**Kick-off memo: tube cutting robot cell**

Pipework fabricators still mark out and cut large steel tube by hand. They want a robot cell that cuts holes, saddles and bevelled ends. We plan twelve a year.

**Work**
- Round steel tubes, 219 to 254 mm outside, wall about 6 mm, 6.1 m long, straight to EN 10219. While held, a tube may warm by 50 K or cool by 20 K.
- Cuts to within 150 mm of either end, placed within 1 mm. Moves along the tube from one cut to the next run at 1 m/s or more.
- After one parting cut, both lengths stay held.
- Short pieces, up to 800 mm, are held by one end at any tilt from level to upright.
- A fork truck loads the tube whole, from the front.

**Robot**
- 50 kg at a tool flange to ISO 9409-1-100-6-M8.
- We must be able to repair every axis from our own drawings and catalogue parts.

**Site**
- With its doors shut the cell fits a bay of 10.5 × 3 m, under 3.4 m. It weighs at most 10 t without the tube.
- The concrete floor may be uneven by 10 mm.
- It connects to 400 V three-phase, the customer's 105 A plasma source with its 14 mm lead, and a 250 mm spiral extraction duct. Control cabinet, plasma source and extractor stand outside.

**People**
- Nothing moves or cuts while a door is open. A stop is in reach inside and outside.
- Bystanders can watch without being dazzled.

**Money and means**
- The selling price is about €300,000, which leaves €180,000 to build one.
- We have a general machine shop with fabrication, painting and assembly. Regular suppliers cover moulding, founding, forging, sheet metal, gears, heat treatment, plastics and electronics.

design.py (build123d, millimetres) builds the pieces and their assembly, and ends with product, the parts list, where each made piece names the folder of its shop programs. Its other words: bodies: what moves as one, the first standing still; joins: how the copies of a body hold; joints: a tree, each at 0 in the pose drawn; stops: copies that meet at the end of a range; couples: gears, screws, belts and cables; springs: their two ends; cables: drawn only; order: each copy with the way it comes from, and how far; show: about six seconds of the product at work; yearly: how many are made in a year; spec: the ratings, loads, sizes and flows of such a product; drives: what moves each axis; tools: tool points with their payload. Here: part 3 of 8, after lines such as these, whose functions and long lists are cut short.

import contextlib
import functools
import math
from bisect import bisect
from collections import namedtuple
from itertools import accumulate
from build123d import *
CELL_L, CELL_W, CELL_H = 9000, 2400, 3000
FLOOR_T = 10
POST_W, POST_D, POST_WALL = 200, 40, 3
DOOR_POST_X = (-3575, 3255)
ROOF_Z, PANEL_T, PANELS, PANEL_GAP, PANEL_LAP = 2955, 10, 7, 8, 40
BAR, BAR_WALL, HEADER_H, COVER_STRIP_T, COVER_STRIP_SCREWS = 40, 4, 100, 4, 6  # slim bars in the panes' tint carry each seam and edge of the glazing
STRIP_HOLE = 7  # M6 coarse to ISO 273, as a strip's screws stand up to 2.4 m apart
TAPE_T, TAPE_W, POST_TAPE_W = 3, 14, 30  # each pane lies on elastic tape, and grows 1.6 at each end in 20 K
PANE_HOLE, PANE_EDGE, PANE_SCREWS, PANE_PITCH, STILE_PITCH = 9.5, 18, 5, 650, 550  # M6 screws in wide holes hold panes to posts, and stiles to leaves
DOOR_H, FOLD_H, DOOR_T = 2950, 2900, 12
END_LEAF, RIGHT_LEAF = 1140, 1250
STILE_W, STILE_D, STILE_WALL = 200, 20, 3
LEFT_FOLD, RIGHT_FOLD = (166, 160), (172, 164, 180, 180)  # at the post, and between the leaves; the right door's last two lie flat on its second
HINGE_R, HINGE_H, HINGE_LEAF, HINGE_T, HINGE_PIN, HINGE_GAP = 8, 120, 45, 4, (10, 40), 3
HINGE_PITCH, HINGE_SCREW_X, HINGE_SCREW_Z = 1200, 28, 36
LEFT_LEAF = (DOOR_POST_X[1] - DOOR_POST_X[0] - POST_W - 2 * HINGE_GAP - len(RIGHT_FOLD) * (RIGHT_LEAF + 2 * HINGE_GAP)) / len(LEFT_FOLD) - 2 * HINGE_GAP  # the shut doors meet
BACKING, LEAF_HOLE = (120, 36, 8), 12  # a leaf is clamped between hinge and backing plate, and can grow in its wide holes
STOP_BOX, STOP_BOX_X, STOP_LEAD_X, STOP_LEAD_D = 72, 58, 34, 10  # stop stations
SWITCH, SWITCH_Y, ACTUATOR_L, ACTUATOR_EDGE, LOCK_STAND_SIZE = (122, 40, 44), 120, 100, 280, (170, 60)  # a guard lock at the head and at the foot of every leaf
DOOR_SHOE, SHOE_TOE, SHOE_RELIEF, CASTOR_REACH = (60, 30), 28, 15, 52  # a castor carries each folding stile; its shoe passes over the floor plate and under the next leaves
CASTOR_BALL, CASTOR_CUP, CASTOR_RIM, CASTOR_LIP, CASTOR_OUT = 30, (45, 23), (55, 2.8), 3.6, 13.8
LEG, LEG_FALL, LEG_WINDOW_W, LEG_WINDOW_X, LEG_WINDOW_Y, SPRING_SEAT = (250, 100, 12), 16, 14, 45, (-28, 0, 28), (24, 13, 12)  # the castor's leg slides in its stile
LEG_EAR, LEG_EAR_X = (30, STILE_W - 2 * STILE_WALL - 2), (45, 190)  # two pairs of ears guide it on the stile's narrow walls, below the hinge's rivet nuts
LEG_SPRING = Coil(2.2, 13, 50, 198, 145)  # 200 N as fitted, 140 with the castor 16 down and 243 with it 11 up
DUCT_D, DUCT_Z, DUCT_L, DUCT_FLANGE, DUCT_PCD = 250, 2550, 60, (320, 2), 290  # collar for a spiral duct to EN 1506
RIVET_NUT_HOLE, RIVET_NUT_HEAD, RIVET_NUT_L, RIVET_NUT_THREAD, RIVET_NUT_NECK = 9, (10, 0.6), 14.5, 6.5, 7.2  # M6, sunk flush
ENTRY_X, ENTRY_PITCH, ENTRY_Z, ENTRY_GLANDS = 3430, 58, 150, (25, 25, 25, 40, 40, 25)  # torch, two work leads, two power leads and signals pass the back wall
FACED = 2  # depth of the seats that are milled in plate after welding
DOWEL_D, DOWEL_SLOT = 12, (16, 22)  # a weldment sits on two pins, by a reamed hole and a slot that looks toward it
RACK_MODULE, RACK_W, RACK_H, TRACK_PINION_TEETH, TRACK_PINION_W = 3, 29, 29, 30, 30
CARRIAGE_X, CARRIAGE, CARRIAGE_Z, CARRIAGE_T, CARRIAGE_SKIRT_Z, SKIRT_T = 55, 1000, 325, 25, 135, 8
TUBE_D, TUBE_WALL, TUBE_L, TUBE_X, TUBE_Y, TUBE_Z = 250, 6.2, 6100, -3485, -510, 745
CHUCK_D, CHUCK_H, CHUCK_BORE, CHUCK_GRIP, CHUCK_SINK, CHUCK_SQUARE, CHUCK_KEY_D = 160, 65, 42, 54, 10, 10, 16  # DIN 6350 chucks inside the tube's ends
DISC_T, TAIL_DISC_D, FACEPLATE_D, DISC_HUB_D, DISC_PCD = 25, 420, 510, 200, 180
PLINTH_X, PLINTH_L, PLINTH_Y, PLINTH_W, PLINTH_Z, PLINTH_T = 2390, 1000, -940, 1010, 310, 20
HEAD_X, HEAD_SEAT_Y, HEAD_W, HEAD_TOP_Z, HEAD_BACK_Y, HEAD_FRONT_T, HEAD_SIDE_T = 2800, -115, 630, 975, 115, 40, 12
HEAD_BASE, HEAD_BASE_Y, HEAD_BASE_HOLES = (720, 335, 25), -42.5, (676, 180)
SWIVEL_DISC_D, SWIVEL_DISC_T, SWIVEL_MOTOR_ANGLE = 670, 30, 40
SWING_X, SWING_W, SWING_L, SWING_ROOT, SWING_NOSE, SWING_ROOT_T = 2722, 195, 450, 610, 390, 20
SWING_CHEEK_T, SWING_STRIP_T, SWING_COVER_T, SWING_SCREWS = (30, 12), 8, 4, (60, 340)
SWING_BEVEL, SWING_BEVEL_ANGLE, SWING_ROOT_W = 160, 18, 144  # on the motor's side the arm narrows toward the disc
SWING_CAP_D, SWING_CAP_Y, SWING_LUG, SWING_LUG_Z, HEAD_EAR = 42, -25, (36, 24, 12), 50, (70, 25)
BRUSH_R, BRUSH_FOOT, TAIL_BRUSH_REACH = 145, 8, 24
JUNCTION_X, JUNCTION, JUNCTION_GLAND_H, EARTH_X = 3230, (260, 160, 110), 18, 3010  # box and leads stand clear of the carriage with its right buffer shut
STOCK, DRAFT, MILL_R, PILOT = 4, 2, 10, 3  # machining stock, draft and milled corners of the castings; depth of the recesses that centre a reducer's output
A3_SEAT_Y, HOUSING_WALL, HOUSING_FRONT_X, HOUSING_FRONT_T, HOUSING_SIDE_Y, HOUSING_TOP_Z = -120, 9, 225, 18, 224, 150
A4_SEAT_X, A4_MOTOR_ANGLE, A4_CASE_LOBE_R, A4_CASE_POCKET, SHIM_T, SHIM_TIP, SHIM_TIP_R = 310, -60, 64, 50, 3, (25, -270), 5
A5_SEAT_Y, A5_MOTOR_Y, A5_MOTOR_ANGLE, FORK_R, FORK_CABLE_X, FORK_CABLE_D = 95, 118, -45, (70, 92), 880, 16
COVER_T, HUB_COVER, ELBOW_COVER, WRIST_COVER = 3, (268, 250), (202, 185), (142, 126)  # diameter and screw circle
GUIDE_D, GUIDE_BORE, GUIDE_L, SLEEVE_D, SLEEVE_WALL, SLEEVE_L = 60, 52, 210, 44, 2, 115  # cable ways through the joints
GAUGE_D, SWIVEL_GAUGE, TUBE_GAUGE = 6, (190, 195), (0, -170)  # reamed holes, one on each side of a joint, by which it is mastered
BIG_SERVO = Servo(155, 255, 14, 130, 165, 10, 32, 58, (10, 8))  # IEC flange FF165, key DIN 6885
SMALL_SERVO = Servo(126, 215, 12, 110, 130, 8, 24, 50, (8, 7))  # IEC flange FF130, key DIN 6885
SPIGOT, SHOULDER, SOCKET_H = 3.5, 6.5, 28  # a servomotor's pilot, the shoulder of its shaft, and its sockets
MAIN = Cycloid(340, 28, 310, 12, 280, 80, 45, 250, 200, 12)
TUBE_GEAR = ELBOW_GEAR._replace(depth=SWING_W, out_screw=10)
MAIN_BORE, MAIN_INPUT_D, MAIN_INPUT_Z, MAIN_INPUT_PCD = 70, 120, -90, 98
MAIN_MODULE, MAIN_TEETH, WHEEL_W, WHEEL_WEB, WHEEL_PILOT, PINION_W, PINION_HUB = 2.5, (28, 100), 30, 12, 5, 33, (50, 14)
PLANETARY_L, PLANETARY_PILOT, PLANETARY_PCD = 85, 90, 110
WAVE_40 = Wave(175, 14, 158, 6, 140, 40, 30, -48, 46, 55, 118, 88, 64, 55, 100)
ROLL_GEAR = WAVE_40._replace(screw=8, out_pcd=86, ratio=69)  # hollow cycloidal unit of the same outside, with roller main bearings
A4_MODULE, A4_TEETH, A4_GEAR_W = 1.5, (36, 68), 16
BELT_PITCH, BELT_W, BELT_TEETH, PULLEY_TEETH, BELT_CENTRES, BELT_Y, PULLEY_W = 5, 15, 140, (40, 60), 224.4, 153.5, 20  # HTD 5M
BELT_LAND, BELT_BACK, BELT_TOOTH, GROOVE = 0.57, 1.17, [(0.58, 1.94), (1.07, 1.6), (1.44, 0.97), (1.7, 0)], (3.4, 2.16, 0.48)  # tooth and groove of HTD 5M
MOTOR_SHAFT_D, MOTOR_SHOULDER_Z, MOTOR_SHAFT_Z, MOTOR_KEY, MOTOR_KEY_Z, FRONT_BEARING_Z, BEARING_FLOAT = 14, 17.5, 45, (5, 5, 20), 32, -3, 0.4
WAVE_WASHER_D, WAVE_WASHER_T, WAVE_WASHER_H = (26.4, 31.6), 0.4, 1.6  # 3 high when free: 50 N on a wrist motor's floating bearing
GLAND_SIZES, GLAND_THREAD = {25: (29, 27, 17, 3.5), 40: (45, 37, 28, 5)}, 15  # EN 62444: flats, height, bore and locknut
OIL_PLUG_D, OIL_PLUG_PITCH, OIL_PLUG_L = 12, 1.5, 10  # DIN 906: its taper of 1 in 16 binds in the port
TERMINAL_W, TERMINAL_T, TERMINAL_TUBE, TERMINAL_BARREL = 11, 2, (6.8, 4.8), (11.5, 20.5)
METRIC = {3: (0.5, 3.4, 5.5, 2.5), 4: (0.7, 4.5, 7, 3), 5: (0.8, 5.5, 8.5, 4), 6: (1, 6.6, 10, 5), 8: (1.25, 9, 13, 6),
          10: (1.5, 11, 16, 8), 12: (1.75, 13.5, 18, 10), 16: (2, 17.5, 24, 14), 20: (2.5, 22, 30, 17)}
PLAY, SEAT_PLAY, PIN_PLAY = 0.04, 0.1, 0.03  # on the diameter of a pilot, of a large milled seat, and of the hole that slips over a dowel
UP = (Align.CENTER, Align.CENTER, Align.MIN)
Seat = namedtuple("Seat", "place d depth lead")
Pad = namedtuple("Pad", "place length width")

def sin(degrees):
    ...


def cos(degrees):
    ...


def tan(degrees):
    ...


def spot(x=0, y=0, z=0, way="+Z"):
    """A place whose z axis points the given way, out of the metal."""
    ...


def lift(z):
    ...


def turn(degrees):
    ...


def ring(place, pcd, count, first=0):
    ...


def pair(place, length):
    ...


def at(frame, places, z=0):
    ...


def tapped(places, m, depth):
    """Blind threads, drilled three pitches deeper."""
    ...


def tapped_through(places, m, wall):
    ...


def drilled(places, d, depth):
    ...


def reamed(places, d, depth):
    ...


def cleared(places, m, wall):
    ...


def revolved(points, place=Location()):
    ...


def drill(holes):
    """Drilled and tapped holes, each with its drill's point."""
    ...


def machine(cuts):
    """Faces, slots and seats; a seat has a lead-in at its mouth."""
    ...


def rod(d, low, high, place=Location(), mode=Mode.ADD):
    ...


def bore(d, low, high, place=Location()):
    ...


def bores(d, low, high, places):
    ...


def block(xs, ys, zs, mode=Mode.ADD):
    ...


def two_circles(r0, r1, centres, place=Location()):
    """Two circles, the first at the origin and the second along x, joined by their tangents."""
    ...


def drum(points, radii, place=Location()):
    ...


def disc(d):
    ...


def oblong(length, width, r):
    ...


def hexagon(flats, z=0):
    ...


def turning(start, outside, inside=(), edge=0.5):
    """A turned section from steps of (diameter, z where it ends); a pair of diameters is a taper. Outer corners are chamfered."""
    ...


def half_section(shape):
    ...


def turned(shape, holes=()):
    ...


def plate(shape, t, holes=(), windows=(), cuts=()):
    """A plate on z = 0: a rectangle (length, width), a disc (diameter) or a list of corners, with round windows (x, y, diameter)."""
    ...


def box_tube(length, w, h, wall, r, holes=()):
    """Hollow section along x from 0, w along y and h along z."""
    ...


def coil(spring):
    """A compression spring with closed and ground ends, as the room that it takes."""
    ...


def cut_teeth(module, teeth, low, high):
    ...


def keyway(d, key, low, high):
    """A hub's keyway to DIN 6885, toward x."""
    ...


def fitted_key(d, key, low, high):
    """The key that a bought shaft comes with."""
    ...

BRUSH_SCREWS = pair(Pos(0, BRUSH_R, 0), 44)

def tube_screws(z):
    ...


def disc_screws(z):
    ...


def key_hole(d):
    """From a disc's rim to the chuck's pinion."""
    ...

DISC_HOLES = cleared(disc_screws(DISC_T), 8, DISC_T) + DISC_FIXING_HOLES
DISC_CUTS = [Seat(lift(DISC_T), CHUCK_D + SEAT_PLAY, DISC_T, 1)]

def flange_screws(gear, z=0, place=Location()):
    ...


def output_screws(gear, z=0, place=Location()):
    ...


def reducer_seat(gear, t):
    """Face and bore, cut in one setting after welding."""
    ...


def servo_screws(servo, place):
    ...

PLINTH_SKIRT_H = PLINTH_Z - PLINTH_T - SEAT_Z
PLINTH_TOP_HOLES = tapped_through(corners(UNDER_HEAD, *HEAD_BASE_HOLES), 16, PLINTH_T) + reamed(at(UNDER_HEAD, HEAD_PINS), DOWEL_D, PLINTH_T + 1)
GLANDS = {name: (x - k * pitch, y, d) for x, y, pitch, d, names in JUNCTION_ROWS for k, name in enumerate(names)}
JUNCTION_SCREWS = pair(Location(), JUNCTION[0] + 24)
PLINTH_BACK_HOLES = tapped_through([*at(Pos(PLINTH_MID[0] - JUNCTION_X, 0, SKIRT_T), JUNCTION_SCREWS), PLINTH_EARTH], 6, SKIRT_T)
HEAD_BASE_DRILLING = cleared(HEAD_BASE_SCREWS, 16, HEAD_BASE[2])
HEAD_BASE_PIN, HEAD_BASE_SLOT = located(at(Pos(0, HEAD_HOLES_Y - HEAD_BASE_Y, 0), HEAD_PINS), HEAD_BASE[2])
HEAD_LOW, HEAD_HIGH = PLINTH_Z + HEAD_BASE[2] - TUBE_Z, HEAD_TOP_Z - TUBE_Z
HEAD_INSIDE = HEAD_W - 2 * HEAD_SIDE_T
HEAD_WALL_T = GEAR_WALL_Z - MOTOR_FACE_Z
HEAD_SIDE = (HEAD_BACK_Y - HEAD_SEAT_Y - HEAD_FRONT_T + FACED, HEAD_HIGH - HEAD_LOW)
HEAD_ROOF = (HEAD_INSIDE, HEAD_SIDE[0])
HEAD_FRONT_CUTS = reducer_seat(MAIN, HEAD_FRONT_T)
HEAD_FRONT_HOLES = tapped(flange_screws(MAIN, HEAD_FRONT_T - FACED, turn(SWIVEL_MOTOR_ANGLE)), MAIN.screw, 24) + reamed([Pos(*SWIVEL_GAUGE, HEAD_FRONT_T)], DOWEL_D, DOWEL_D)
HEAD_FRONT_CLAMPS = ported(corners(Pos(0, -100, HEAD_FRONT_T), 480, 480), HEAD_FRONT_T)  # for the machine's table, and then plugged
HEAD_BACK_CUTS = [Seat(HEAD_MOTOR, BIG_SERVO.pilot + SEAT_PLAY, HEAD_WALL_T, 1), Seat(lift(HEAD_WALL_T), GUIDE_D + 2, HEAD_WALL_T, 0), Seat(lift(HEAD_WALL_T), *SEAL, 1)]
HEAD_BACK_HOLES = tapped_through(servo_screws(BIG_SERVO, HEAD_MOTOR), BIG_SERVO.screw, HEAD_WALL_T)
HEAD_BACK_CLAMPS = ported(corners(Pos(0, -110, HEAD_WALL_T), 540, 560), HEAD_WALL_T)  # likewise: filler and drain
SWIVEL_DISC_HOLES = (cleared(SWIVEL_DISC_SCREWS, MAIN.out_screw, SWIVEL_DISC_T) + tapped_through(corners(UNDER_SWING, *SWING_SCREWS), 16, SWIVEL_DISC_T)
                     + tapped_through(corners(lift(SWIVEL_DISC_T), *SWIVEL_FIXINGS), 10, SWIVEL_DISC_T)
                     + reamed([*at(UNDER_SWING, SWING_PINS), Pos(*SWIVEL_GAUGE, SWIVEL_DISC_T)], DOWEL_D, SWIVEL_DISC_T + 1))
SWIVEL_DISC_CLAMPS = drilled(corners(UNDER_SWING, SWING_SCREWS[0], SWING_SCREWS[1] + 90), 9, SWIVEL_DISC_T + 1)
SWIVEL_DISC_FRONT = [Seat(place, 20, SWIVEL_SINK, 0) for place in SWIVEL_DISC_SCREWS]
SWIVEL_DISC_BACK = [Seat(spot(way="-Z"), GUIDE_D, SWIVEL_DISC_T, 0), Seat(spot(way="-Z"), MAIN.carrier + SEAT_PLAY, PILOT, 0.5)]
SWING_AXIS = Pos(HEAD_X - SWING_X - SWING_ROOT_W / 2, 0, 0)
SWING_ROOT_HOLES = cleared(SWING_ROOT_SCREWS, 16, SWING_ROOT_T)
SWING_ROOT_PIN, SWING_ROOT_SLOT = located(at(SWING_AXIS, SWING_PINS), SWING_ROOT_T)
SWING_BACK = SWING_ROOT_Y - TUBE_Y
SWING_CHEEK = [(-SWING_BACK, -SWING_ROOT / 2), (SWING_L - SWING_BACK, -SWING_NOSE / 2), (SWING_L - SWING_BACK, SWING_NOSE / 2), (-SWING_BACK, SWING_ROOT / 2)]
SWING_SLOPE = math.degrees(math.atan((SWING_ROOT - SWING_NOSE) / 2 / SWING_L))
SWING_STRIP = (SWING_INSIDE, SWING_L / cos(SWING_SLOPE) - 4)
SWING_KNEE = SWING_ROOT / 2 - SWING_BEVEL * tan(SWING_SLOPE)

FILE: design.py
SWING_COVER_Z = [k * (SWING_NOSE / 2 - 30) for k in (-1, 0, 1)]
SWING_SEAT_CUTS = reducer_seat(TUBE_GEAR, SWING_CHEEK_T[0])
SWING_SEAT_CLAMPS = drilled([Pos(x, y, SWING_CHEEK_T[0]) for x in (-240, 105) for y in (-175, 175)], 9, SWING_CHEEK_T[0] + 1)
EARTH_HOLE = Pos(-130, 160, 0)


def nose_holes(t):
    return tapped([spot(SWING_L - SWING_BACK, y, t / 2, "+X") for y in SWING_COVER_Z], 6, 10)


SWING_SEAT_HOLES = (tapped(flange_screws(TUBE_GEAR, SWING_CHEEK_T[0] - FACED), TUBE_GEAR.screw, 20) + tapped(at(lift(SWING_CHEEK_T[0]), BRUSH_SCREWS), 6, 15)
                    + drilled([EARTH_HOLE * lift(SWING_CHEEK_T[0])], 16, SWING_CHEEK_T[0] + 1) + nose_holes(SWING_CHEEK_T[0]) + reamed([Pos(*TUBE_GAUGE, SWING_CHEEK_T[0])], DOWEL_D, DOWEL_D))
SWING_BACK_HOLES = nose_holes(SWING_CHEEK_T[1])
SWING_COVER_SCREWS = [Pos(x, y, SWING_COVER_T) for x in ((SWING_CHEEK_T[0] - SWING_W) / 2, (SWING_W - SWING_CHEEK_T[1]) / 2) for y in SWING_COVER_Z]
SWING_CABLE_HOLE = (-115, -80, 26)
FACEPLATE_X = TUBE_X + TUBE_L
SLIP_RING_T = SWING_X + FACED - TUBE_GEAR.face - FACEPLATE_X - DISC_T
SLIP_RING = turning(-PILOT, [(DISC_HUB_D, SLIP_RING_T)], [(TUBE_GEAR.carrier + PLAY, 0), (CHUCK_BORE, SLIP_RING_T - CHUCK_SINK), (CHUCK_D + PLAY, SLIP_RING_T)])
SLIP_RING_HOLES = cleared(tube_screws(SLIP_RING_T - CHUCK_SINK), 10, SLIP_RING_T - CHUCK_SINK) + tapped(disc_screws(SLIP_RING_T), 8, 18)
HEAD_BRUSH_REACH = TUBE_GEAR.face - FACED + SLIP_RING_T / 2
FACEPLATE_HOLES = DISC_HOLES + reamed([Pos(*TUBE_GAUGE, DISC_T)], DOWEL_D, DISC_T + 1)


def upright(width, low, high):
    return [(-width / 2, low), (width / 2, low), (width / 2, high), (-width / 2, high)]


def make_plinth_top():
    return plate((PLINTH_L, PLINTH_W), PLINTH_T, PLINTH_TOP_HOLES)


def make_plinth_front():
    return plate((PLINTH_L, PLINTH_SKIRT_H), SKIRT_T)


def make_plinth_back():
    return plate((PLINTH_L, PLINTH_SKIRT_H), SKIRT_T, PLINTH_BACK_HOLES)


def make_plinth_end():
    return plate((PLINTH_W - 2 * SKIRT_T, PLINTH_SKIRT_H), SKIRT_T)


def make_head_base():
    return plate(HEAD_BASE[:2], HEAD_BASE[2], HEAD_BASE_DRILLING + HEAD_BASE_PIN, cuts=HEAD_BASE_SLOT)


def make_head_front():
    return plate(upright(HEAD_W, HEAD_LOW, HEAD_HIGH), HEAD_FRONT_T, HEAD_FRONT_HOLES + HEAD_FRONT_CLAMPS, cuts=HEAD_FRONT_CUTS)

def make_head_back():
    return plate(upright(HEAD_INSIDE, HEAD_LOW, HEAD_HIGH - HEAD_SIDE_T), HEAD_WALL_T, HEAD_BACK_HOLES + HEAD_BACK_CLAMPS, cuts=HEAD_BACK_CUTS)


def make_head_side():
    """An ear stands above the roof at its back."""
    (x, y), (length, height) = [size / 2 for size in HEAD_SIDE], HEAD_EAR
    return plate([(-x, -y), (x, -y), (x, y + height), (x - height, y + height), (x - length, y), (-x, y)], HEAD_SIDE_T)


def make_head_roof():
    return plate(HEAD_ROOF, HEAD_SIDE_T)


def make_swivel_disc():
    return plate(SWIVEL_DISC_D, SWIVEL_DISC_T, SWIVEL_DISC_HOLES + SWIVEL_DISC_CLAMPS, cuts=SWIVEL_DISC_FRONT + SWIVEL_DISC_BACK)


def make_swing_root():
    return plate((SWING_ROOT_W, SWING_ROOT), SWING_ROOT_T, SWING_ROOT_HOLES + SWING_ROOT_PIN, [(SWING_AXIS.position.X, 0, GUIDE_D + 10)], SWING_ROOT_SLOT)


def make_swing_seat_cheek():
    return plate(SWING_CHEEK, SWING_CHEEK_T[0], SWING_SEAT_HOLES + SWING_SEAT_CLAMPS, cuts=SWING_SEAT_CUTS)


def make_swing_back_cheek():
    x = SWING_BEVEL - SWING_BACK
    return plate([(x, -SWING_KNEE), *SWING_CHEEK[1:3], (x, SWING_KNEE)], SWING_CHEEK_T[1], SWING_BACK_HOLES, [(0, 0, TUBE_GEAR.body + 2), SWING_CABLE_HOLE])


def make_swing_bevel():
    length = (SWING_BEVEL - SWING_CHEEK_T[1] * sin(SWING_BEVEL_ANGLE)) / cos(SWING_BEVEL_ANGLE)
    return plate([(0, -SWING_KNEE), (length, -SWING_ROOT / 2), (length, SWING_ROOT / 2), (0, SWING_KNEE)], SWING_CHEEK_T[1])


def make_swing_strip():
    """One corner is cut away for the bevel."""
    x, y = [size / 2 for size in SWING_STRIP]
    knee = (SWING_L / 2 - SWING_BEVEL - SWING_STRIP_T * sin(SWING_SLOPE)) / cos(SWING_SLOPE)
    return plate([(-x, -y), (x, -y), (x, knee), (x - (y - knee) * cos(SWING_SLOPE) * tan(SWING_BEVEL_ANGLE), y), (-x, y)], SWING_STRIP_T, windows=[(0, SWING_CAP_Y, SWING_CAP_D)])


def make_swing_cap():
    """Shuts the inspection hole; its slit skirt snaps behind the strip."""
    d = SWING_CAP_D - 0.5
    with BuildPart() as cap:
        revolve(half_section(turning(-4, [((d, d + 1.5), -0.2), (d, SWING_STRIP_T), (d + 5, SWING_STRIP_T + 1.5)], edge=0)), Axis.Z)
        bore(d - 2, -4, SWING_STRIP_T)
        with Locations(*ring(lift(-4), 0, 3)):
            Box(2 * d, 2, SWING_STRIP_T + 4, align=UP, mode=Mode.SUBTRACT)
    return cap.part


def make_swing_lug():
    return plate(SWING_LUG[:2], SWING_LUG[2])


def make_swing_cover():
    return plate((SWING_W, SWING_NOSE), SWING_COVER_T, cleared(SWING_COVER_SCREWS, 6, SWING_COVER_T))


def make_slip_ring():
    return turned(SLIP_RING, SLIP_RING_HOLES)


def make_faceplate():
    return plate(FACEPLATE_D, DISC_T, FACEPLATE_HOLES + key_hole(FACEPLATE_D), cuts=DISC_CUTS)


def make_earth_brush(reach):
    """Spring holder on an insulating foot; its brush lies on the hub behind a disc, so far from the foot."""
    with BuildPart() as brush:
        block((-30, 30), (BRUSH_R - 12, BRUSH_R + 12), (0, BRUSH_FOOT))
        block((-13, 13), (BRUSH_R - 12, BRUSH_R + 12), (0, reach + 10))
        block((-10, 10), (DISC_HUB_D / 2 - 2, BRUSH_R), (reach - 8, reach + 8))
        bore(DISC_HUB_D, 0, 2 * reach)
        bores(METRIC[6][1], 0, BRUSH_FOOT, BRUSH_SCREWS)
    return brush.part


def make_junction_box():
    with BuildPart() as box:
        Box(*JUNCTION, align=UP)
        fillet(box.edges().filter_by(Axis.Z), 8)
        block((-JUNCTION[0] / 2 - 22, JUNCTION[0] / 2 + 22), (-15, 15), (0, 4))
        bores(METRIC[6][1], 0, 4, JUNCTION_SCREWS)
        for x, y, d in GLANDS.values():
            rod(d, 0, JUNCTION_GLAND_H, Pos(x, y, JUNCTION[2]))
    return box.part


def make_gland(m):
    """Body and dome nut; its thread points down."""
    flats, height, opening, _ = GLAND_SIZES[m]
    with BuildPart() as gland:
        add(drum([(0, -GLAND_THREAD), (m / 2, -GLAND_THREAD), (m / 2, height), (0, height)], {2: 3}))
        for z in (0, 0.45 * height):
            extrude(hexagon(flats, z), amount=height / 4)
        bore(opening, -GLAND_THREAD, height)
    return gland.part


def make_gland_nut(m):
    flats, _, _, t = GLAND_SIZES[m]
    with BuildPart() as nut:
        extrude(hexagon(flats + 1), amount=t)
        bore(m, 0, t)
    return nut.part


TERMINAL_AXIS = spot(0, 0, TERMINAL_TUBE[0] / 2 + 0.1, "+X")


def make_earth_terminal():
    """Its palm lies on z = 0, and its barrel looks along x."""
    with BuildPart() as terminal:
        extrude(two_circles(TERMINAL_W / 2, TERMINAL_TUBE[1] / 2, TERMINAL_BARREL[0]), amount=TERMINAL_T, dir=(0, 0, 1))
        rod(TERMINAL_TUBE[0], *TERMINAL_BARREL, TERMINAL_AXIS)
        bore(TERMINAL_TUBE[1], *TERMINAL_BARREL, TERMINAL_AXIS)
        bore(6.4, 0, TERMINAL_T)
    return terminal.part


# ======== Enclosure: posts and stiles lie along x, from one end

POST = (CELL_H - FLOOR_T, POST_W, POST_D, POST_WALL, POST_WALL + 1)
HEADER = (CELL_L / 2, BAR, HEADER_H, BAR_WALL, BAR_WALL + 1)
BACK_HEADER = (CELL_L / 2 - POST_W, 2 * BAR, BAR, *HEADER[3:])
ROOF_W, ROOF_UNDER = CELL_W - 2 * POST_D, ROOF_Z - PANEL_T
END_HEADER, RAFTER, MULLION = [(length, BAR, BAR, *HEADER[3:]) for length in (ROOF_W - BAR, ROOF_W - 2 * BAR, ROOF_UNDER - BAR - FLOOR_T)]
STILE = ((DOOR_H + FOLD_H) / 2, STILE_W, STILE_D, STILE_WALL, STILE_WALL + 1)
END_STILE = (DOOR_H, BAR, BAR, *HEADER[3:])  # a slim bar in the panes' tint stiffens each end leaf between its locks: 9 mm under 500 N
LOCK_STAND = (LOCK_STAND_SIZE[0], BAR, LOCK_STAND_SIZE[1], *HEADER[3:])
HINGE_Z, DOOR_Z = (-HINGE_PITCH, 0, HINGE_PITCH), FLOOR_T + POST[0] / 2
STILE_Z, FOOT_LOCK_Z = DOOR_Z - FOLD_H / 2, FLOOR_T + LOCK_STAND_SIZE[1]
BACK_PITCH, ROOF_PITCH = (CELL_L - 2 * (POST_W - PANEL_LAP)) / PANELS, CELL_L / PANELS
BACK_PANEL = (ROOF_Z, BACK_PITCH - PANEL_GAP, PANEL_T)
END_PANEL = (ROOF_Z, CELL_W / 2 - PANEL_GAP, PANEL_T)
ROOF_PANEL = (ROOF_W - PANEL_GAP, ROOF_PITCH - PANEL_GAP, PANEL_T)
LEFT_PANEL, RIGHT_PANEL = [(ROOF_Z, CELL_L / 2 - abs(x) - 1.5 * POST_W + 2 * PANEL_LAP - PANEL_GAP, PANEL_T) for x in DOOR_POST_X]  # behind the folded doors
ENTRIES = [Pos(ENTRY_Z, ENTRY_X + k * ENTRY_PITCH - (PANELS - 1) / 2 * BACK_PITCH, PANEL_T / 2) for k in range(len(ENTRY_GLANDS))]
ENTRY_CUTS = [Seat(place, m + 0.5, PANEL_T, 0) for place, m in zip(ENTRIES, ENTRY_GLANDS)]
DUCT, DUCT_SCREWS = Pos(DUCT_Z, 0, PANEL_T / 2), ring(Location(), DUCT_PCD, 4, 45)
DUCT_CUTS, DUCT_HOLES = [Seat(DUCT, DUCT_D, PANEL_T, 0)], cleared(at(DUCT, DUCT_SCREWS), 6, PANEL_T)
STRIP_SCREWS, ROOF_STRIP_SCREWS = [[Pos((k + 0.5) * bar[0] / COVER_STRIP_SCREWS, 0, 0) for k in range(COVER_STRIP_SCREWS)] for bar in (MULLION, RAFTER)]
MULLION_HOLES, RAFTER_HOLES = [tapped_through(at(lift(BAR / 2), places), 6, BAR_WALL) for places in (STRIP_SCREWS, ROOF_STRIP_SCREWS)]
COVER_STRIP_HOLES, ROOF_STRIP_HOLES = [drilled(at(lift(COVER_STRIP_T / 2), places), STRIP_HOLE, COVER_STRIP_T + 1) for places in (STRIP_SCREWS, ROOF_STRIP_SCREWS)]


def row(middle, pitch, y, z, way="+Z"):
    """The screws along one edge of a pane or leaf."""
    return [spot(middle + (k - PANE_SCREWS // 2) * pitch, y, z, way) for k in range(PANE_SCREWS)]


def pane_screws(pane, side):
    return row(DOOR_Z, PANE_PITCH, side * (pane[1] / 2 - PANE_EDGE), PANEL_T / 2)


def under_pane(y, z, way):
    return tapped_through(row(POST[0] / 2, PANE_PITCH, y, z, way), 6, POST_WALL)


# Each wall pane's size, and the edges that lie on a post; the others lie under cover strips.
PANES = {"Back panel": (BACK_PANEL, ()), "Corner panel": (BACK_PANEL, (-1,)), "Entry panel": (BACK_PANEL, (1,)), "Duct panel": (END_PANEL, (1,)), "End panel": (END_PANEL, (-1,)),
         "Left panel": (LEFT_PANEL, (-1, 1)), "Right panel": (RIGHT_PANEL, (-1, 1))}
PANE_HOLES = {name: drilled([place for side in sides for place in pane_screws(pane, side)], PANE_HOLE, PANEL_T + 1) for name, (pane, sides) in PANES.items()}


def under_hinges(length, y, z):
    return [Pos(length / 2 + h + s * HINGE_SCREW_Z, y, z) for h in HINGE_Z for s in (-1, 1)]


def riveted(places):
    return drilled(places, RIVET_NUT_HOLE, POST_WALL + 1) + drilled(places, *RIVET_NUT_HEAD)


def post_back(y):
    return spot(POST[0] / 2, y, -POST_D / 2, "-Z")


def locks_on(height, width, header_h, edge):
    """Where a leaf's actuators lie, so far from its free edge: level with the lock on the floor, and with that under a header."""
    levels = (FOOT_LOCK_Z + SWITCH[2] / 2, ROOF_UNDER - header_h - SWITCH[2] / 2)
    return [Pos(z - DOOR_Z + height / 2, width / 2 - edge, DOOR_T / 2) * turn(90) for z in levels]


def leaf(height, width, stile_w, header_h, lock_edge):
    """The middle screw of its stile has a close hole, and the leaf grows from there."""
    locks, stile = locks_on(height, width, header_h, lock_edge), row(height / 2, STILE_PITCH, (width - stile_w) / 2, DOOR_T / 2)
    places = under_hinges(height, HINGE_EDGE - width / 2, DOOR_T / 2) + [lock * screw for lock in locks for screw in BACKING_SCREWS]
    holes = [hole for k, place in enumerate(stile) for hole in drilled([place], METRIC[6][1] if k == PANE_SCREWS // 2 else PANE_HOLE, DOOR_T + 1)]
    return Leaf(height, width, locks, stile, drilled(places, LEAF_HOLE, DOOR_T + 1) + holes)


def stile_nuts(hand):
    """For the next leaf's hinges, along the one edge or the other."""
    return under_hinges(FOLD_H, hand * (STILE_W / 2 - HINGE_EDGE), STILE_D / 2) if hand else []


Leaf = namedtuple("Leaf", "height width locks stile holes")
HINGE_EDGE, ACTUATOR_H = HINGE_SCREW_X - HINGE_GAP, HINGE_GAP + HINGE_R
INNER_BUTTON, OUTER_BUTTON, STOP_LEAD = post_back(-STOP_BOX_X), post_back(STOP_BOX_X), post_back(STOP_LEAD_X)
END_LOCKS = pair(spot(ROOF_W / 2 - BAR, 0, -BAR / 2, "-Z"), 2 * SWITCH_Y)
LOCK_X = sorted(post_x + side * (POST_W / 2 + (k + 1) * (width + 2 * HINGE_GAP) - ACTUATOR_EDGE)
                for post_x, side, width, folds in zip(DOOR_POST_X, (1, -1), (LEFT_LEAF, RIGHT_LEAF), (LEFT_FOLD, RIGHT_FOLD)) for k in range(len(folds)))
LOCK_Y = DOOR_T + STILE_D + ACTUATOR_H - POST_D  # from the middle of a front header or a stand
LEFT_LOCKS, RIGHT_LOCKS = [[spot(x - start, LOCK_Y, -HEADER_H / 2, "-Z") for x in LOCK_X if 0 < x - start < HEADER[0]] for start in (-HEADER[0], 0)]
STAND_LOCK = Pos(LOCK_STAND[0] / 2, LOCK_Y, LOCK_STAND[2] / 2)
BUTTON_SCREWS, SWITCH_SCREWS, BACKING_SCREWS = [pair(Location(), length) for length in (STOP_BOX + 20, SWITCH[0] + 20, 2 * HINGE_SCREW_Z)]
POST_NUTS, LEAF_NUTS = under_hinges(POST[0], POST_W / 2 - HINGE_EDGE, POST_D / 2), row(FOLD_H / 2, STILE_PITCH, 0, -STILE_D / 2, "-Z")
POST_LAP = PANEL_LAP - PANEL_GAP / 2 - PANE_EDGE - POST_W / 2
OUTER_POST_HOLES = riveted(at(OUTER_BUTTON, BUTTON_SCREWS)) + drilled([STOP_LEAD], STOP_LEAD_D, POST_D + 1) + under_pane(POST_LAP, -POST_D / 2, "-Z")
HINGE_POST_HOLES, CORNER_POST_HOLES = riveted(POST_NUTS) + OUTER_POST_HOLES, OUTER_POST_HOLES + under_pane(POST_W / 2, PANE_EDGE + (PANEL_GAP - POST_D) / 2, "+Y")
DOOR_POST_HOLES = riveted(POST_NUTS + at(INNER_BUTTON, BUTTON_SCREWS)) + under_pane(POST_LAP, POST_D / 2, "+Z")
DOOR_HEADER_HOLES, LEFT_HEADER_HOLES, RIGHT_HEADER_HOLES, LOCK_STAND_HOLES = [tapped_through([place * screw for place in locks for screw in SWITCH_SCREWS], 6, BAR_WALL)
                                                                              for locks in (END_LOCKS, LEFT_LOCKS, RIGHT_LOCKS, [STAND_LOCK])]
BACKING_HOLES, SPACER_HOLES = tapped_through(at(lift(BACKING[2]), BACKING_SCREWS), 6, BACKING[2]), cleared(at(lift(STILE_D), BACKING_SCREWS), 6, STILE_D)
END_STILE_HOLES = tapped_through(row(DOOR_H / 2, STILE_PITCH, 0, BAR / 2), 6, BAR_WALL)
LEAVES = {"End leaf": leaf(DOOR_H, END_LEAF, BAR, BAR, SWITCH_Y + END_LEAF + ACTUATOR_H - ROOF_W / 2),
          "Left leaf": leaf(FOLD_H, LEFT_LEAF, STILE_W, HEADER_H, ACTUATOR_EDGE), "Right leaf": leaf(FOLD_H, RIGHT_LEAF, STILE_W, HEADER_H, ACTUATOR_EDGE)}

LEG_X, LEG_RISE = CASTOR_OUT + SHOE_RELIEF - STILE_Z, STILE_Z - CASTOR_OUT - DOOR_SHOE[1]  # the leg's foot, from that of its stile; how far it rises until the shoe meets the stile
SPRING_SEATS = [Pos(LEG_X + LEG_WINDOW_X + LEG_SPRING.fitted_length + SPRING_SEAT[0] / 2, y, STILE_D / 2) for y in LEG_WINDOW_Y]
SPRING_SEAT_HOLES = tapped_through([lift(SPRING_SEAT[2])], 6, SPRING_SEAT[2])
STILE_HANDS = {"Door stile": 1, "Reverse stile": -1, "Closing stile": 0}
STILE_HOLES = {name: riveted(LEAF_NUTS + stile_nuts(hand)) + cleared(SPRING_SEATS, 6, STILE_WALL) for name, hand in STILE_HANDS.items()}
SHOE_HEEL = LEG[2] / 2 - CASTOR_REACH
DOOR_SHOE_CUTS = [Seat(spot(way="-Z"), CASTOR_CUP[0] + SEAT_PLAY, CASTOR_CUP[1] + 0.5, 0.5),
                  Pad(spot(-SHOE_TOE - 2 * MILL_R, 0, SHOE_RELIEF, "-Z"), 4 * MILL_R, DOOR_SHOE[0] + 4 * MILL_R)]


def glazing(length, width, t, holes=(), cuts=()):
    with BuildPart() as pane:
        Box(length, width, t, align=(Align.MIN, Align.CENTER, Align.CENTER))
        machine(cuts)
        drill(holes)
    return pane.part


def make_corner_post():
    return box_tube(*POST, CORNER_POST_HOLES)


def make_hinge_post():
    return box_tube(*POST, HINGE_POST_HOLES)


def make_door_post():
    return box_tube(*POST, DOOR_POST_HOLES)


def make_left_header():
    return box_tube(*HEADER, LEFT_HEADER_HOLES)


def make_right_header():
    return box_tube(*HEADER, RIGHT_HEADER_HOLES)


def make_back_header():
    return box_tube(*BACK_HEADER)


def make_end_header():
    return box_tube(*END_HEADER)


def make_door_header():
    return box_tube(*END_HEADER, DOOR_HEADER_HOLES)


def make_lock_stand():
    return box_tube(*LOCK_STAND, LOCK_STAND_HOLES)


def make_door_stile():
    return box_tube(*STILE, STILE_HOLES["Door stile"])


def make_reverse_stile():
    return box_tube(*STILE, STILE_HOLES["Reverse stile"])


def make_closing_stile():
    return box_tube(*STILE, STILE_HOLES["Closing stile"])


def make_end_stile():
    return box_tube(*END_STILE, END_STILE_HOLES)


def wall_pane(name, holes=(), cuts=()):
    return glazing(*PANES[name][0], [*PANE_HOLES[name], *holes], cuts)


def make_back_panel():
    return wall_pane("Back panel")


def make_corner_panel():
    return wall_pane("Corner panel")


def make_entry_panel():
    return wall_pane("Entry panel", cuts=ENTRY_CUTS)


def make_left_panel():
    return wall_pane("Left panel")


def make_right_panel():
    return wall_pane("Right panel")


def make_end_panel():
    return wall_pane("End panel")


def make_wall_tape():
    return glazing(MULLION[0], TAPE_W, TAPE_T)


def make_post_tape():
    return glazing(MULLION[0], POST_TAPE_W, TAPE_T, cleared(row(POST[0] / 2, PANE_PITCH, 0, TAPE_T / 2), 6, TAPE_T))


def make_roof_tape():
    """Laid all round a roof pane's edge."""
    length, width, _ = ROOF_PANEL
    with BuildPart() as tape:
        add(glazing(length, width, TAPE_T))
        block((TAPE_W, length - TAPE_W), (TAPE_W - width / 2, width / 2 - TAPE_W), (-TAPE_T, TAPE_T), Mode.SUBTRACT)
    return tape.part


def make_roof_panel():
    return glazing(*ROOF_PANEL)


def make_duct_panel():
    return wall_pane("Duct panel", DUCT_HOLES, DUCT_CUTS)


def make_duct_collar():
    """Flanged sheet collar with weld nuts."""
    with BuildPart() as collar:
        rod(DUCT_FLANGE[0], 0, DUCT_FLANGE[1])
        rod(DUCT_D - 1, 0, DUCT_L)
        bore(DUCT_D - 3, 0, DUCT_L)
        for place in DUCT_SCREWS:
            extrude(hexagon(10).moved(place), amount=DUCT_FLANGE[1] + 5)
        bores(6, 0, DUCT_L, DUCT_SCREWS)
    return collar.part


def make_duct_ring():
    """Spreads the collar's screws over the pane's inside."""
    return plate(DUCT_FLANGE[0], COVER_T, cleared(at(lift(COVER_T), DUCT_SCREWS), 6, COVER_T), [(0, 0, DUCT_D)])


def make_lead_bush():
    return turned(turning(-POST_D, [(STOP_LEAD_D - 0.2, 0), (STOP_LEAD_D + 4, 2)], [(STOP_LEAD_D - 3, 2)], 0.3))


def make_mullion():
    return box_tube(*MULLION, MULLION_HOLES)


def make_cover_strip():
    return glazing(MULLION[0], BAR, COVER_STRIP_T, COVER_STRIP_HOLES)


def make_rafter():
    return box_tube(*RAFTER, RAFTER_HOLES)


def make_roof_strip():
    return glazing(RAFTER[0], BAR, COVER_STRIP_T, ROOF_STRIP_HOLES)


def door_leaf(name):
    height, width, *_, holes = LEAVES[name]
    return glazing(height, width, DOOR_T, holes)


def make_end_leaf():
    return door_leaf("End leaf")


def make_left_leaf():
    return door_leaf("Left leaf")


def make_right_leaf():
    return door_leaf("Right leaf")


def make_backing_plate():
    return plate(BACKING[:2], BACKING[2], BACKING_HOLES)


def hinge_screws(side):
    return [spot(side * HINGE_SCREW_X, HINGE_T - HINGE_R, z * HINGE_SCREW_Z, "+Y") for z in (-1, 1)]


def make_hinge_half(side, hand):
    """Lift-off hinge: side -1 is the fixed half with the pin, and side 1 rests on it; hand is the way of the pin."""
    knuckle = sorted((0, side * hand * HINGE_H / 2))
    with BuildPart() as half:
        block((side * (HINGE_R + 0.5), side * HINGE_LEAF), (-HINGE_R, HINGE_T - HINGE_R), (-HINGE_H / 2, HINGE_H / 2))
        rod(2 * HINGE_R - 0.4, *knuckle)
        block((0, side * 2 * HINGE_R), (-HINGE_R, HINGE_T - HINGE_R), knuckle)
        if side > 0:
            bore(HINGE_PIN[0] + 0.1, *sorted((0, hand * (HINGE_PIN[1] + 2))))
        else:
            rod(HINGE_PIN[0], *sorted((0, hand * HINGE_PIN[1])))
        bores(METRIC[6][1], -HINGE_T, 0, hinge_screws(side))
    return half.part


def lugs(screws, width):
    Box(2 * screws[1].position.X + 16, width, HINGE_T, align=UP)
    bores(METRIC[6][1], 0, HINGE_T, screws)


def make_stop_button():
    with BuildPart() as button:
        Box(STOP_BOX, STOP_BOX, 56, align=UP)
        fillet(button.edges().filter_by(Axis.Z), 6)
        lugs(BUTTON_SCREWS, 20)
        add(drum([(0, 56), (12, 56), (12, 72), (20, 72), (20, 86), (0, 86)], {4: 6}))
    return button.part


def make_door_switch():
    with BuildPart() as switch:
        Box(*SWITCH, align=UP)
        fillet(switch.edges().filter_by(Axis.Z), 3)
        lugs(SWITCH_SCREWS, 20)
    return switch.part


def make_door_actuator():
    """The armature that meets the side of its lock when the leaf is shut."""
    with BuildPart() as actuator:
        Box(ACTUATOR_L, BACKING[1], ACTUATOR_H, align=UP)
        fillet(actuator.edges().filter_by(Axis.Z), 3)
        bores(METRIC[6][1], 0, HINGE_T, BACKING_SCREWS)
        bores(12, HINGE_T, ACTUATOR_H, BACKING_SCREWS)
    return actuator.part


def make_armature_spacer():
    """Brings the actuator of a leaf that lies further out in line with the others."""
    return plate((ACTUATOR_L, BACKING[1]), STILE_D, SPACER_HOLES)


def make_rivet_nut():
    """As sold: setting folds its neck behind the wall."""
    head, low = RIVET_NUT_HEAD[1], RIVET_NUT_HEAD[1] - RIVET_NUT_L
    return turned(turning(low, [(RIVET_NUT_HOLE - 0.1, 0), (RIVET_NUT_HEAD[0] - 0.1, head)], [(6, low + RIVET_NUT_THREAD), (RIVET_NUT_NECK, head)], 0))


def make_door_shoe():
    """The castor is the origin. Its heel is butt-welded to the leg: 630 N give 13 MPa there."""
    with BuildPart() as shoe:
        block((SHOE_HEEL, SHOE_TOE), (-DOOR_SHOE[0] / 2, DOOR_SHOE[0] / 2), (0, DOOR_SHOE[1]))
        machine(DOOR_SHOE_CUTS)
    return shoe.part


def make_door_leg():
    """Slides in grease, over 220 of its stile. Each window guides a spring under a fixed seat, and its upper end is the stop."""
    window = LEG_SPRING.fitted_length + SPRING_SEAT[0] + LEG_FALL
    with BuildPart() as leg:
        with BuildSketch() as side:
            Rectangle(*LEG[:2], align=(Align.MIN, Align.CENTER))
            with Locations(*[(x, 0) for x in LEG_EAR_X]):
                Rectangle(*LEG_EAR, align=(Align.MIN, Align.CENTER))
            across = side.vertices().group_by(Axis.Y)
            chamfer(side.vertices().group_by(Axis.X)[-1] + across[0] + across[-1], 5)
            with Locations(*[(LEG_WINDOW_X, y) for y in LEG_WINDOW_Y]):
                Rectangle(window, LEG_WINDOW_W, align=(Align.MIN, Align.CENTER), mode=Mode.SUBTRACT)
        extrude(amount=LEG[2])
    return leg.part


def make_spring_seat():
    return plate(SPRING_SEAT[:2], SPRING_SEAT[2], SPRING_SEAT_HOLES)


def make_leg_spring():
    return coil(LEG_SPRING)


CASTOR_CENTRE = lift(CASTOR_BALL / 2 - CASTOR_OUT)


def make_castor_housing():
    r = CASTOR_CUP[0] / 2
    mouth = math.sqrt((CASTOR_BALL / 2) ** 2 - (CASTOR_CENTRE.position.Z + CASTOR_LIP) ** 2)
    with BuildPart() as housing:
        add(drum([(0, 0), (r, 0), (r, CASTOR_CUP[1]), (0, CASTOR_CUP[1])], {2: 0.12 * CASTOR_CUP[0]}))
        rod(CASTOR_RIM[0], -CASTOR_RIM[1], 0)
        add(revolved([(0, -CASTOR_LIP), (mouth + 0.9, -CASTOR_LIP), (r + 0.5, 0), (0, 0)]))
        with Locations(CASTOR_CENTRE):
            Sphere(CASTOR_BALL / 2 + 0.1, mode=Mode.SUBTRACT)
    return housing.part


def make_castor_ball():
    with BuildPart() as ball:
        with Locations(CASTOR_CENTRE):
            Sphere(CASTOR_BALL / 2)
    return ball.part


# ======== Servomotors and reducers, as sold: the seat is z = 0 and the output looks along z

RUN = 0.2  # between the fixed and the turning parts of a unit

def make_servo(servo):
    """Case with brake and resolver under its cap, and a power and a signal socket toward y. The brake holds the motor's rated torque: on A3, 12 N m against the 6.9 of arm and payload."""
    half, cap, waist = servo.square / 2, 0.22 * servo.length, servo.pcd / 2 - servo.screw
    with BuildPart() as case:
        with BuildSketch(Plane.XY.offset(cap - servo.length)):
            Rectangle(servo.square, servo.square)
            with PolarLocations(waist, 4, 45):
                Rectangle(half, servo.square, align=(Align.MIN, Align.CENTER), mode=Mode.SUBTRACT)
        extrude(amount=servo.length - cap)
        extrude(oblong(servo.square, servo.square, 16), amount=-servo.flange)
        add(drum([(0, -servo.length), (waist, -servo.length), (waist, cap - servo.length), (0, cap - servo.length)], {1: 8}))
        rod(servo.pilot, 0, SPIGOT)
        for x in (-16, 16):
            rod(26, half - 1, half + SOCKET_H, spot(x, 0, cap + 20 - servo.length, "+Y"))
        bores(METRIC[servo.screw][1], -servo.flange, 0, servo_screws(servo, Location()))
        bore(servo.shaft + 8 + RUN, -half - RUN, SPIGOT)
    return case.part


def make_servo_shaft(servo, depth=None):
    with BuildPart() as shaft:
        revolve(half_section(turning(-(depth or servo.square / 2), [(servo.shaft + 8, SHOULDER), (servo.shaft, servo.reach)], edge=1)), Axis.Z)
        fitted_key(servo.shaft, servo.key, SHOULDER + 4, servo.reach - 4)
    return shaft.part


def motor_face(place):
    """Pilot recess and threads that take the small servomotor."""
    bore(SMALL_SERVO.pilot + PLAY, -SPIGOT - 0.5, 0, place)
    bores(SMALL_SERVO.screw, -18, 0, servo_screws(SMALL_SERVO, place))
    bore(COUPLING_D + RUN, -CELL_W, 0, place)


def make_cycloid_case(gear):
    with BuildPart() as case:
        revolve(half_section(turning(-gear.depth, [(gear.body, 0), (gear.od, gear.flange), (gear.body, gear.face - 5)], edge=1)), Axis.Z)
        bore(gear.carrier + RUN, 2 - RUN, gear.face)
        bores(METRIC[gear.screw][1], 0, gear.flange, flange_screws(gear))
        bores(METRIC[gear.screw][2] + 2, gear.flange - gear.screw - 1, gear.flange, flange_screws(gear))
        if gear is MAIN:
            bore(MAIN_BORE + 12 + RUN, -gear.depth, 2)
        else:
            motor_face(spot(0, 0, -gear.depth, "-Z"))
    return case.part


def make_cycloid_carrier(gear):
    with BuildPart() as carrier:
        revolve(half_section(turning(2, [(gear.carrier, gear.face)], [(MAIN_BORE, gear.face)] if gear is MAIN else (), 1)), Axis.Z)
        bores(gear.out_screw, -2 * gear.out_screw, 0, output_screws(gear, gear.face))
    return carrier.part


def main_input_screws(z):
    return ring(lift(z), MAIN_INPUT_PCD, 6)


def make_main_input():
    with BuildPart() as shaft:
        revolve(half_section(turning(MAIN_INPUT_Z, [(MAIN_INPUT_D, -MAIN.depth - RUN), (MAIN_BORE + 12, 2 - RUN)], [(MAIN_BORE, 2 - RUN)])), Axis.Z)
        bores(8, 0, 10, main_input_screws(MAIN_INPUT_Z))
    return shaft.part


COUPLING_D = SMALL_SERVO.shaft + 20


def make_coupling(length):
    """Input of a gearhead, drawn from the motor's face: it takes the motor's shaft and key."""
    with BuildPart() as coupling:
        rod(COUPLING_D, SHOULDER, length)
        bore(SMALL_SERVO.shaft, SHOULDER, SMALL_SERVO.reach + 2)
        keyway(SMALL_SERVO.shaft, SMALL_SERVO.key, SHOULDER, SMALL_SERVO.reach + 2)
    return coupling.part


def make_planetary_case():
    with BuildPart() as case:
        extrude(oblong(SMALL_SERVO.square, SMALL_SERVO.square, 16), amount=-PLANETARY_L)
        rod(PLANETARY_PILOT, 0, SPIGOT)
        bores(8, -18, 0, ring(Location(), PLANETARY_PCD, 4, 45))
        motor_face(spot(0, 0, -PLANETARY_L, "-Z"))
    return case.part


def make_planetary_output():
    with BuildPart() as shaft:
        add(make_servo_shaft(BIG_SERVO, PLANETARY_L / 3))
        rod(COUPLING_D, -PLANETARY_L / 3, 0)
    return shaft.part


def make_wave_case(wave):
    with BuildPart() as case:
        revolve(half_section(turning(-wave.depth, [(wave.body, 0), (wave.od, wave.flange), (wave.body, wave.face - PILOT - 1)], edge=0.8)), Axis.Z)
        bores(METRIC[wave.screw][1], 0, wave.flange, flange_screws(wave))
        bore(wave.carrier + RUN, 2 - RUN, wave.face)
        bore(wave.shaft + RUN, -wave.depth, 2)
    return case.part


def make_wave_output(wave):
    with BuildPart() as output:
        revolve(half_section(turning(2, [(wave.carrier, wave.face)], [(wave.shaft + RUN, wave.face)])), Axis.Z)
        bores(wave.screw, -2 * wave.screw, 0, output_screws(wave, wave.face))
    return output.part


def input_screws(wave, place):
    return ring(place, wave.input_pcd, 6)


def make_wave_input(wave):
    with BuildPart() as shaft:
        revolve(half_section(turning(wave.input_z, [(wave.input, -wave.depth - RUN), (wave.shaft, wave.face - 2)], [(wave.bore, wave.face - 2)])), Axis.Z)
        bores(4, 0, 6, input_screws(wave, lift(wave.input_z)))
    return shaft.part


def make_shaft_seal(d, seal):
    r, h, w = d / 2, (seal[0] - d) / 2, seal[1]
    case = [(0.93, 0), (1, 0.1), (1, 0.9), (0.93, 1), (0.76, 1), (0.72, 0.95), (0.72, 0.28)]
    lip = [(0.3, 0.28), (0.25, 0.42), (0.36, 0.8), (0.3, 0.95), (0.23, 0.95), (0, 0.72), (0.2, 0.28), (0.22, 0)]
    with BuildPart() as seal:
        add(revolved([(r + a * h, b * w) for a, b in case] + [(r + a * w, b * w) for a, b in lip]))
    return seal.part


def make_bearing_ring(bearing, outer):
    d, od, width = bearing
    split = d + 0.32 * (od - d)
    with BuildPart() as race:
        rod(od if outer else split, 0, width)
        bore(split + 0.1 if outer else d, 0, width)
    return race.part


def make_circlip(groove_d, t, width):
    """DIN 471, as it sits in its groove."""
    inner = groove_d / 2
    with BuildPart() as clip:
        with BuildSketch():
            with Locations((0, 0.2 * width)):
                Circle(inner + 0.8 * width)
            with Locations((0, -0.6 * inner)):
                Rectangle(4 * width, inner, align=(Align.CENTER, Align.MAX))
            Circle(inner + 1.4 * width, mode=Mode.INTERSECT)
            Circle(inner, mode=Mode.SUBTRACT)
            Rectangle(1.4 * width, groove_d, align=(Align.CENTER, Align.MAX), mode=Mode.SUBTRACT)
            with Locations(*[(side * 1.35 * width, -inner - 0.5 * width) for side in (-1, 1)]):
                Circle(width / 3, mode=Mode.SUBTRACT)
        extrude(amount=t)
    return clip.part


def make_key(key):
    """DIN 6885 A; it lies along x on z = 0."""
    with BuildPart() as piece:
        with BuildSketch():
            SlotOverall(key[2], key[0])
        extrude(amount=key[1])
    return piece.part


def make_set_screw(m, length):
    with BuildPart() as screw:
        rod(m, -length, 0)
        with BuildSketch():
            RegularPolygon(m / 4, 6, major_radius=False)
        extrude(amount=-0.39 * length, mode=Mode.SUBTRACT)
    return screw.part


def make_oil_plug():
    r, taper = OIL_PLUG_D / 2, OIL_PLUG_L / 32
    with BuildPart() as plug:
        with Locations(lift(-OIL_PLUG_L / 2)):
            Cone(r - taper, r, OIL_PLUG_L)
        chamfer(plug.edges().filter_by(GeomType.CIRCLE), 0.6 * OIL_PLUG_PITCH)
        extrude(hexagon(r), amount=-OIL_PLUG_L / 2, mode=Mode.SUBTRACT)
    return plug.part


def headed(m, length, head, rounds, key):
    with BuildPart() as screw:
        add(drum([(0, -length), (m / 2 - 0.6, -length), (m / 2, 0.6 - length), (m / 2, 0), *head], rounds))
        with BuildSketch(Plane.XY.offset(head[-1][1])):
            RegularPolygon(key / 2, 6, major_radius=False)
        extrude(amount=-0.55 * head[-1][1], mode=Mode.SUBTRACT)
    return screw.part


def make_screw(m, length):
    r = METRIC[m][2] / 2
    return headed(m, length, [(r, 0), (r, 0.9 * m), (r - 0.1 * m, m), (0, m)], {}, METRIC[m][3])


def make_button_screw(m, length):
    r, h = 0.75 * m + 0.75 if m > 5 else 0.95 * m, 0.55 * m
    return headed(m, length, [(r, 0), (r, 0.3 * h), (0.45 * r, h), (0, h)], {}, m - 2)


def make_nut(m, flats, height):
    with BuildPart() as nut:
        extrude(hexagon(flats), amount=height)
        bore(m, 0, height)
    return nut.part


def make_washer(size):
    return plate(size[1], size[2], windows=[(0, 0, size[0])])


def make_wave_washer():
    rise = (WAVE_WASHER_H - WAVE_WASHER_T) / 2
    rims = [Edge.make_spline([(d / 2 * cos(a), d / 2 * sin(a), rise + rise * cos(3 * a)) for a in range(0, 360, 10)], periodic=True) for d in WAVE_WASHER_D]
    with BuildPart() as washer:
        extrude(Face.make_surface_from_curves(*rims), amount=WAVE_WASHER_T, dir=(0, 0, 1))
    return washer.part


def make_dowel(d, length):
    return turned(turning(0, [(d, length)], edge=d / 10))


# ======== Gears and cable ways

Gear = namedtuple("Gear", "module teeth low high blank")


def pinion(module, teeth, hub, start, low, high, shaft):
    """It slides over its key, and is set with retaining compound."""
    return Gear(module, teeth, low, high, turning(start, [(hub, low), (module * (teeth + 2), high)], [(shaft + PLAY, high)]))


WHEEL_Z = (MAIN_INPUT_Z + WHEEL_PILOT - WHEEL_W, MAIN_INPUT_Z + WHEEL_PILOT)
MAIN_WHEEL = Gear(MAIN_MODULE, MAIN_TEETH[1], *WHEEL_Z, turning(WHEEL_Z[0], [(MAIN_MODULE * (MAIN_TEETH[1] + 2), WHEEL_Z[1])],
                                                                [(MAIN_MODULE * (MAIN_TEETH[1] - 14), MAIN_INPUT_Z - WHEEL_WEB), (MAIN_BORE, MAIN_INPUT_Z), (MAIN_INPUT_D + PLAY, WHEEL_Z[1])]))
MAIN_WHEEL_SCREWS = ring(spot(0, 0, MAIN_INPUT_Z - WHEEL_WEB, "-Z"), MAIN_INPUT_PCD, 6)
MAIN_WHEEL_HOLES = cleared(MAIN_WHEEL_SCREWS, 8, WHEEL_WEB)
MAIN_PINION = pinion(MAIN_MODULE, MAIN_TEETH[0], PINION_HUB[0], SHOULDER, SHOULDER + PINION_HUB[1], SHOULDER + PINION_HUB[1] + PINION_W, BIG_SERVO.shaft)
TRACK_PINION = pinion(RACK_MODULE, TRACK_PINION_TEETH, PINION_HUB[0], SHOULDER, BIG_SERVO.reach - TRACK_PINION_W, BIG_SERVO.reach, BIG_SERVO.shaft)
A4_GEAR_Z = A4_SEAT_X + ROLL_GEAR.input_z - A4_GEAR_W - HOUSING_FRONT_X
A4_PINION = pinion(A4_MODULE, A4_TEETH[0], 2 * MOTOR_SHAFT_D, MOTOR_SHOULDER_Z, A4_GEAR_Z, A4_GEAR_Z + A4_GEAR_W + 2, MOTOR_SHAFT_D)
A4_WHEEL_LOW = ROLL_GEAR.input_z - A4_GEAR_W
A4_WHEEL = Gear(A4_MODULE, A4_TEETH[1], A4_WHEEL_LOW, ROLL_GEAR.input_z + PILOT,
                turning(A4_WHEEL_LOW, [(A4_MODULE * (A4_TEETH[1] + 2), ROLL_GEAR.input_z + PILOT)], [(ROLL_GEAR.bore, ROLL_GEAR.input_z), (ROLL_GEAR.input + PLAY, ROLL_GEAR.input_z + PILOT)]))
A4_WHEEL_SCREWS = input_screws(ROLL_GEAR, spot(0, 0, A4_WHEEL_LOW, "-Z"))
A4_WHEEL_HOLES = cleared(A4_WHEEL_SCREWS, 4, A4_GEAR_W + PILOT)


def make_gear(gear, holes=(), keyed=None):
    with BuildPart() as wheel:
        revolve(half_section(gear.blank), Axis.Z)
        cut_teeth(*gear[:4])
        if keyed:
            keyway(*keyed, gear.blank.inside[0][1], gear.high)
        drill(holes)
    return wheel.part


def make_main_wheel():
    return make_gear(MAIN_WHEEL, MAIN_WHEEL_HOLES)


def make_main_pinion():
    return make_gear(MAIN_PINION, keyed=(BIG_SERVO.shaft, BIG_SERVO.key))


def make_track_pinion():
    return make_gear(TRACK_PINION, keyed=(BIG_SERVO.shaft, BIG_SERVO.key))


def make_roll_wheel():
    return make_gear(A4_WHEEL, A4_WHEEL_HOLES)


def make_roll_pinion():
    return make_gear(A4_PINION, keyed=(MOTOR_SHAFT_D, MOTOR_KEY))


GUIDE = turning(-GUIDE_L, [(GUIDE_D - PLAY, 0), (GUIDE_D + 8, PILOT)], [(GUIDE_BORE, PILOT)], 1.5)


def make_guide_tube():
    return turned(GUIDE)


def make_cable_sleeve():
    with BuildPart() as sleeve:
        rod(SLEEVE_D, 0, SLEEVE_L)
        bore(SLEEVE_D - 2 * SLEEVE_WALL, 0, SLEEVE_L)
    return sleeve.part


# ======== Belt stage of A5

PULLEY_R = [teeth * BELT_PITCH / (2 * math.pi) for teeth in PULLEY_TEETH]
BELT_LEAN = math.asin((PULLEY_R[0] - PULLEY_R[1]) / BELT_CENTRES)
BELT_RUN = BELT_CENTRES * math.cos(BELT_LEAN)
PULLEY_Z = (WAVE_40.input_z - PULLEY_W, WAVE_40.input_z + PILOT)
PULLEY_SINK = 4
PULLEY = turning(PULLEY_Z[0], [(2 * (PULLEY_R[1] - BELT_LAND), PULLEY_Z[1])],
                 [(WAVE_40.input + 2, PULLEY_Z[0] + PULLEY_SINK), (WAVE_40.bore, WAVE_40.input_z), (WAVE_40.input + PLAY, PULLEY_Z[1])])
PULLEY_SCREWS = input_screws(WAVE_40, spot(0, 0, PULLEY_Z[0] + PULLEY_SINK, "-Z"))
PULLEY_HOLES = cleared(PULLEY_SCREWS, 4, PULLEY_W)
PULLEY_HUB_L = BELT_Y - PULLEY_W / 2 - A5_MOTOR_Y - MOTOR_SHOULDER_Z
PULLEY_SET_SCREW = spot(0, MOTOR_SHAFT_D / 2 + 8, MOTOR_SHOULDER_Z + PULLEY_HUB_L / 2, "+Y")


def pulley_outline(k, z):
    """Round grooves, which flare out over the teeth's tip radius."""
    r, (d, depth, tip) = PULLEY_R[k] - BELT_LAND, GROOVE
    face = disc(2 * r).cut(*[disc(d).moved(place) for place in ring(Location(), 2 * (r - depth) + d, PULLEY_TEETH[k])]).face()
    return face.fillet_2d(tip, face.vertices()).moved(lift(z))


def make_wrist_pulley():
    with BuildPart() as pulley:
        revolve(half_section(PULLEY), Axis.Z)
        extrude(pulley_outline(1, PULLEY_Z[0]), amount=PULLEY_Z[1] - PULLEY_Z[0], dir=(0, 0, 1), mode=Mode.INTERSECT)
        drill(PULLEY_HOLES)
    return pulley.part
